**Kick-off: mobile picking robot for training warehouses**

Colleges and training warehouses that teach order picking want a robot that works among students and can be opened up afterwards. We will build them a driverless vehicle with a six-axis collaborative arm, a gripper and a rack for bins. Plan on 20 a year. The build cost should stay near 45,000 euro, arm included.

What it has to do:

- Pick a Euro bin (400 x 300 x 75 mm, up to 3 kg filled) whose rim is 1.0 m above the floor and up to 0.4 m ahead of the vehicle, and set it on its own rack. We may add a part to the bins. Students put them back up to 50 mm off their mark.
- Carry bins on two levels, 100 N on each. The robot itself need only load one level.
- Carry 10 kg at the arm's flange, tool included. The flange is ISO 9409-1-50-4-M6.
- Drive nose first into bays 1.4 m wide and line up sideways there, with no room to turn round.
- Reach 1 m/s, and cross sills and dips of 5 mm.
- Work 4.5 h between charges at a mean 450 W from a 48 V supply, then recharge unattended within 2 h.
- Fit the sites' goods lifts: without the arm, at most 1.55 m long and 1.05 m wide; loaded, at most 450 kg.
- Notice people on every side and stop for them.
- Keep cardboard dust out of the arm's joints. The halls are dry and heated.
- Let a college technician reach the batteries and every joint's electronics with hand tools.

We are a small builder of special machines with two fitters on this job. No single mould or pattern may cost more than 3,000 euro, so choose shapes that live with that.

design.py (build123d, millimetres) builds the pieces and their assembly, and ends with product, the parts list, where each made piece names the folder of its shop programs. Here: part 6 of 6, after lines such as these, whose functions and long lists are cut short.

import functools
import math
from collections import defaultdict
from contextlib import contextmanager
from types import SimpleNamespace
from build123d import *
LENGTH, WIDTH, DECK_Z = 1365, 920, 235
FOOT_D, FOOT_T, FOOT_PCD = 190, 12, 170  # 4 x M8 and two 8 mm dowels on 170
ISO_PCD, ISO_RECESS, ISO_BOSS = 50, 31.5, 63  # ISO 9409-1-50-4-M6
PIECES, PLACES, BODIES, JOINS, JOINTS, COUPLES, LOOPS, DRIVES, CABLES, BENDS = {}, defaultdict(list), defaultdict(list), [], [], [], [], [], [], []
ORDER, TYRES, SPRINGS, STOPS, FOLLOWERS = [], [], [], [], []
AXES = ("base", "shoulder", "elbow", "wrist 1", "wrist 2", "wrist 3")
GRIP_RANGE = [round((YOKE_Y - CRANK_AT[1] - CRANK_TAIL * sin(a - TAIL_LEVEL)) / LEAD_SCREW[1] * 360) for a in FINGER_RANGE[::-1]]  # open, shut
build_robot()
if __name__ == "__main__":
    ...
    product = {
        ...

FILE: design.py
        # Rails:
        #   48 V battery, four LiFePO4 blocks of 50 Ah (51.2 V, 56 V at the end of charge), on 25 mm2: 150 A in the left fuse box, then the 200 A isolator. All returns meet on the minus bar.
        #     The same box has 40 A and 6 mm2 for the charger and, behind the isolator, 125 A for the drives, 50 A and 10 mm2 for the inverter, and 10 A for the converter.
        #     The charger gives 25 A (0.5 C) from the pickup, or 8 A from the socket in the rear panel, and follows the blocks' BMS over the battery bus.
        #     Each BMS opens the string by itself if a cell's voltage or temperature, or the current, leaves its limits; the brakes then fall.
        #   48 V drives: two 200 A contactors in series, then 40 A in the right fuse box and 6 mm2 for each amplifier (20 A, 50 A peak in the motor).
        #     Each takes 30 A from the battery at most, which gives the peak torque up to 0.7 m/s: 120 A in all, and 160 A for seconds with arm and controls.
        #     The first contactor closes, the precharge module fills the amplifiers through 22 ohm (2.2 A, one second), and then the second closes.
        #   24 V controls, 10 A, from the converter: safety controller (with scanners and coils), network switch and computer.
        #   230 V, 6.5 A, from the inverter and its breaker: the arm controller, which gives 48 V 25 A to the arm, 24 V to tool and fan, and 12 V to the pendant.
        #     Its brake chopper takes what the joints feed back, and keeps the arm's rail under 54 V.
        #     Green and yellow wires bond the inverter's earth to deck and chassis; frame and pedestal are bolted to the deck's bare threads.
        # Wheels: each motor and its brake hang on its amplifier by the orange cable, its encoder by the grey one. Speeds and odometry go over the field bus,
        #   from the computer through all four amplifiers; torque-off, safe speed and the brakes' 24 V go by a cable of each to the safety controller.
        # Network: the switch joins computer, safety controller, both scanners, arm controller and two service sockets; its radio has an antenna behind each end skirt.
        # Stop: both buttons and the scanners go to the safety controller in two channels. It drops both contactors, so that the brakes fall, and stops the arm controller.
        #   With the drives off, the blue button at the rear lifts the wheel brakes for as long as it is held, so that the vehicle can be pushed.
        # Charging: a plug in the socket opens its two contacts, and the safety controller then holds the wheels' torque off and their brakes on, as for a stop.
        #   The charge controller tells it by a cable of its own whether the battery is low and whether the pickup is coupled, charging or done, and takes its enable from it;
        #   the vehicle sets off only once the current is off. The computer reads all this over the network.
        # Arm: red and black wire and the bus lead go from board to board through the hollow shafts. Each board (24 A, elbow 16 A, wrists 6 A) drives its motor
        #   (orange wires: 3, 1.5 and 0.5 mm2 a phase) and brake solenoid, reads its motor encoder (grey lead), and carries the chip of the absolute encoder. The last board's bus goes on to the tool socket.
        #   The bus ends in 120 ohm in the arm controller and on the board of wrist 3, whose solder jumper is bridged.
        #   At start-up the chip tells which turn of the rotor it is, and the next index mark the exact place; the board keeps the joint's turn while the brake holds it.
        # Tool: the camera's cable goes to the computer, that of sensor and gripper to the arm controller, both by the retractor; the gripper's lead plugs into the sensor.
        #   The camera's lead is over 5 m long, and so is active: glass fibres for USB 3, with a converter in each plug, and copper for the 5 V.
        # Light bands: the front one on an output of the safety controller, the rear one on an output of the computer.
        "cables": CABLES,
        "order": ORDER,
        "show": [{"move": {"roll": 600, "grip": GRIP_RANGE[0]}, "seconds": 1.2},
                 {"move": dict(zip(AXES, (-8, 20, -55, 41, 13, 9))), "seconds": 1.1},
                 {"move": {"grip": GRIP_RANGE[1]}, "seconds": 0.8},
                 {"move": dict(zip(AXES, (-2, -4, -33, 42, 5, 5))), "seconds": 0.8},
                 {"move": dict(zip(AXES, (74, 41, -38, 16, -10, -41))), "seconds": 1.4},
                 {"move": {"grip": GRIP_RANGE[0]}, "seconds": 0.8}],
        "spec": {"size": [1390, WIDTH, None], "volts": 48,  # long with the pendant
                  "watts": 450, "run_hours": 4.5,
                 "grams": 380000,
                 "mates": [["Tool flange-1", f"PCD {ISO_PCD}"], ["Arm foot-1", f"PCD {FOOT_PCD}"]]},
    }
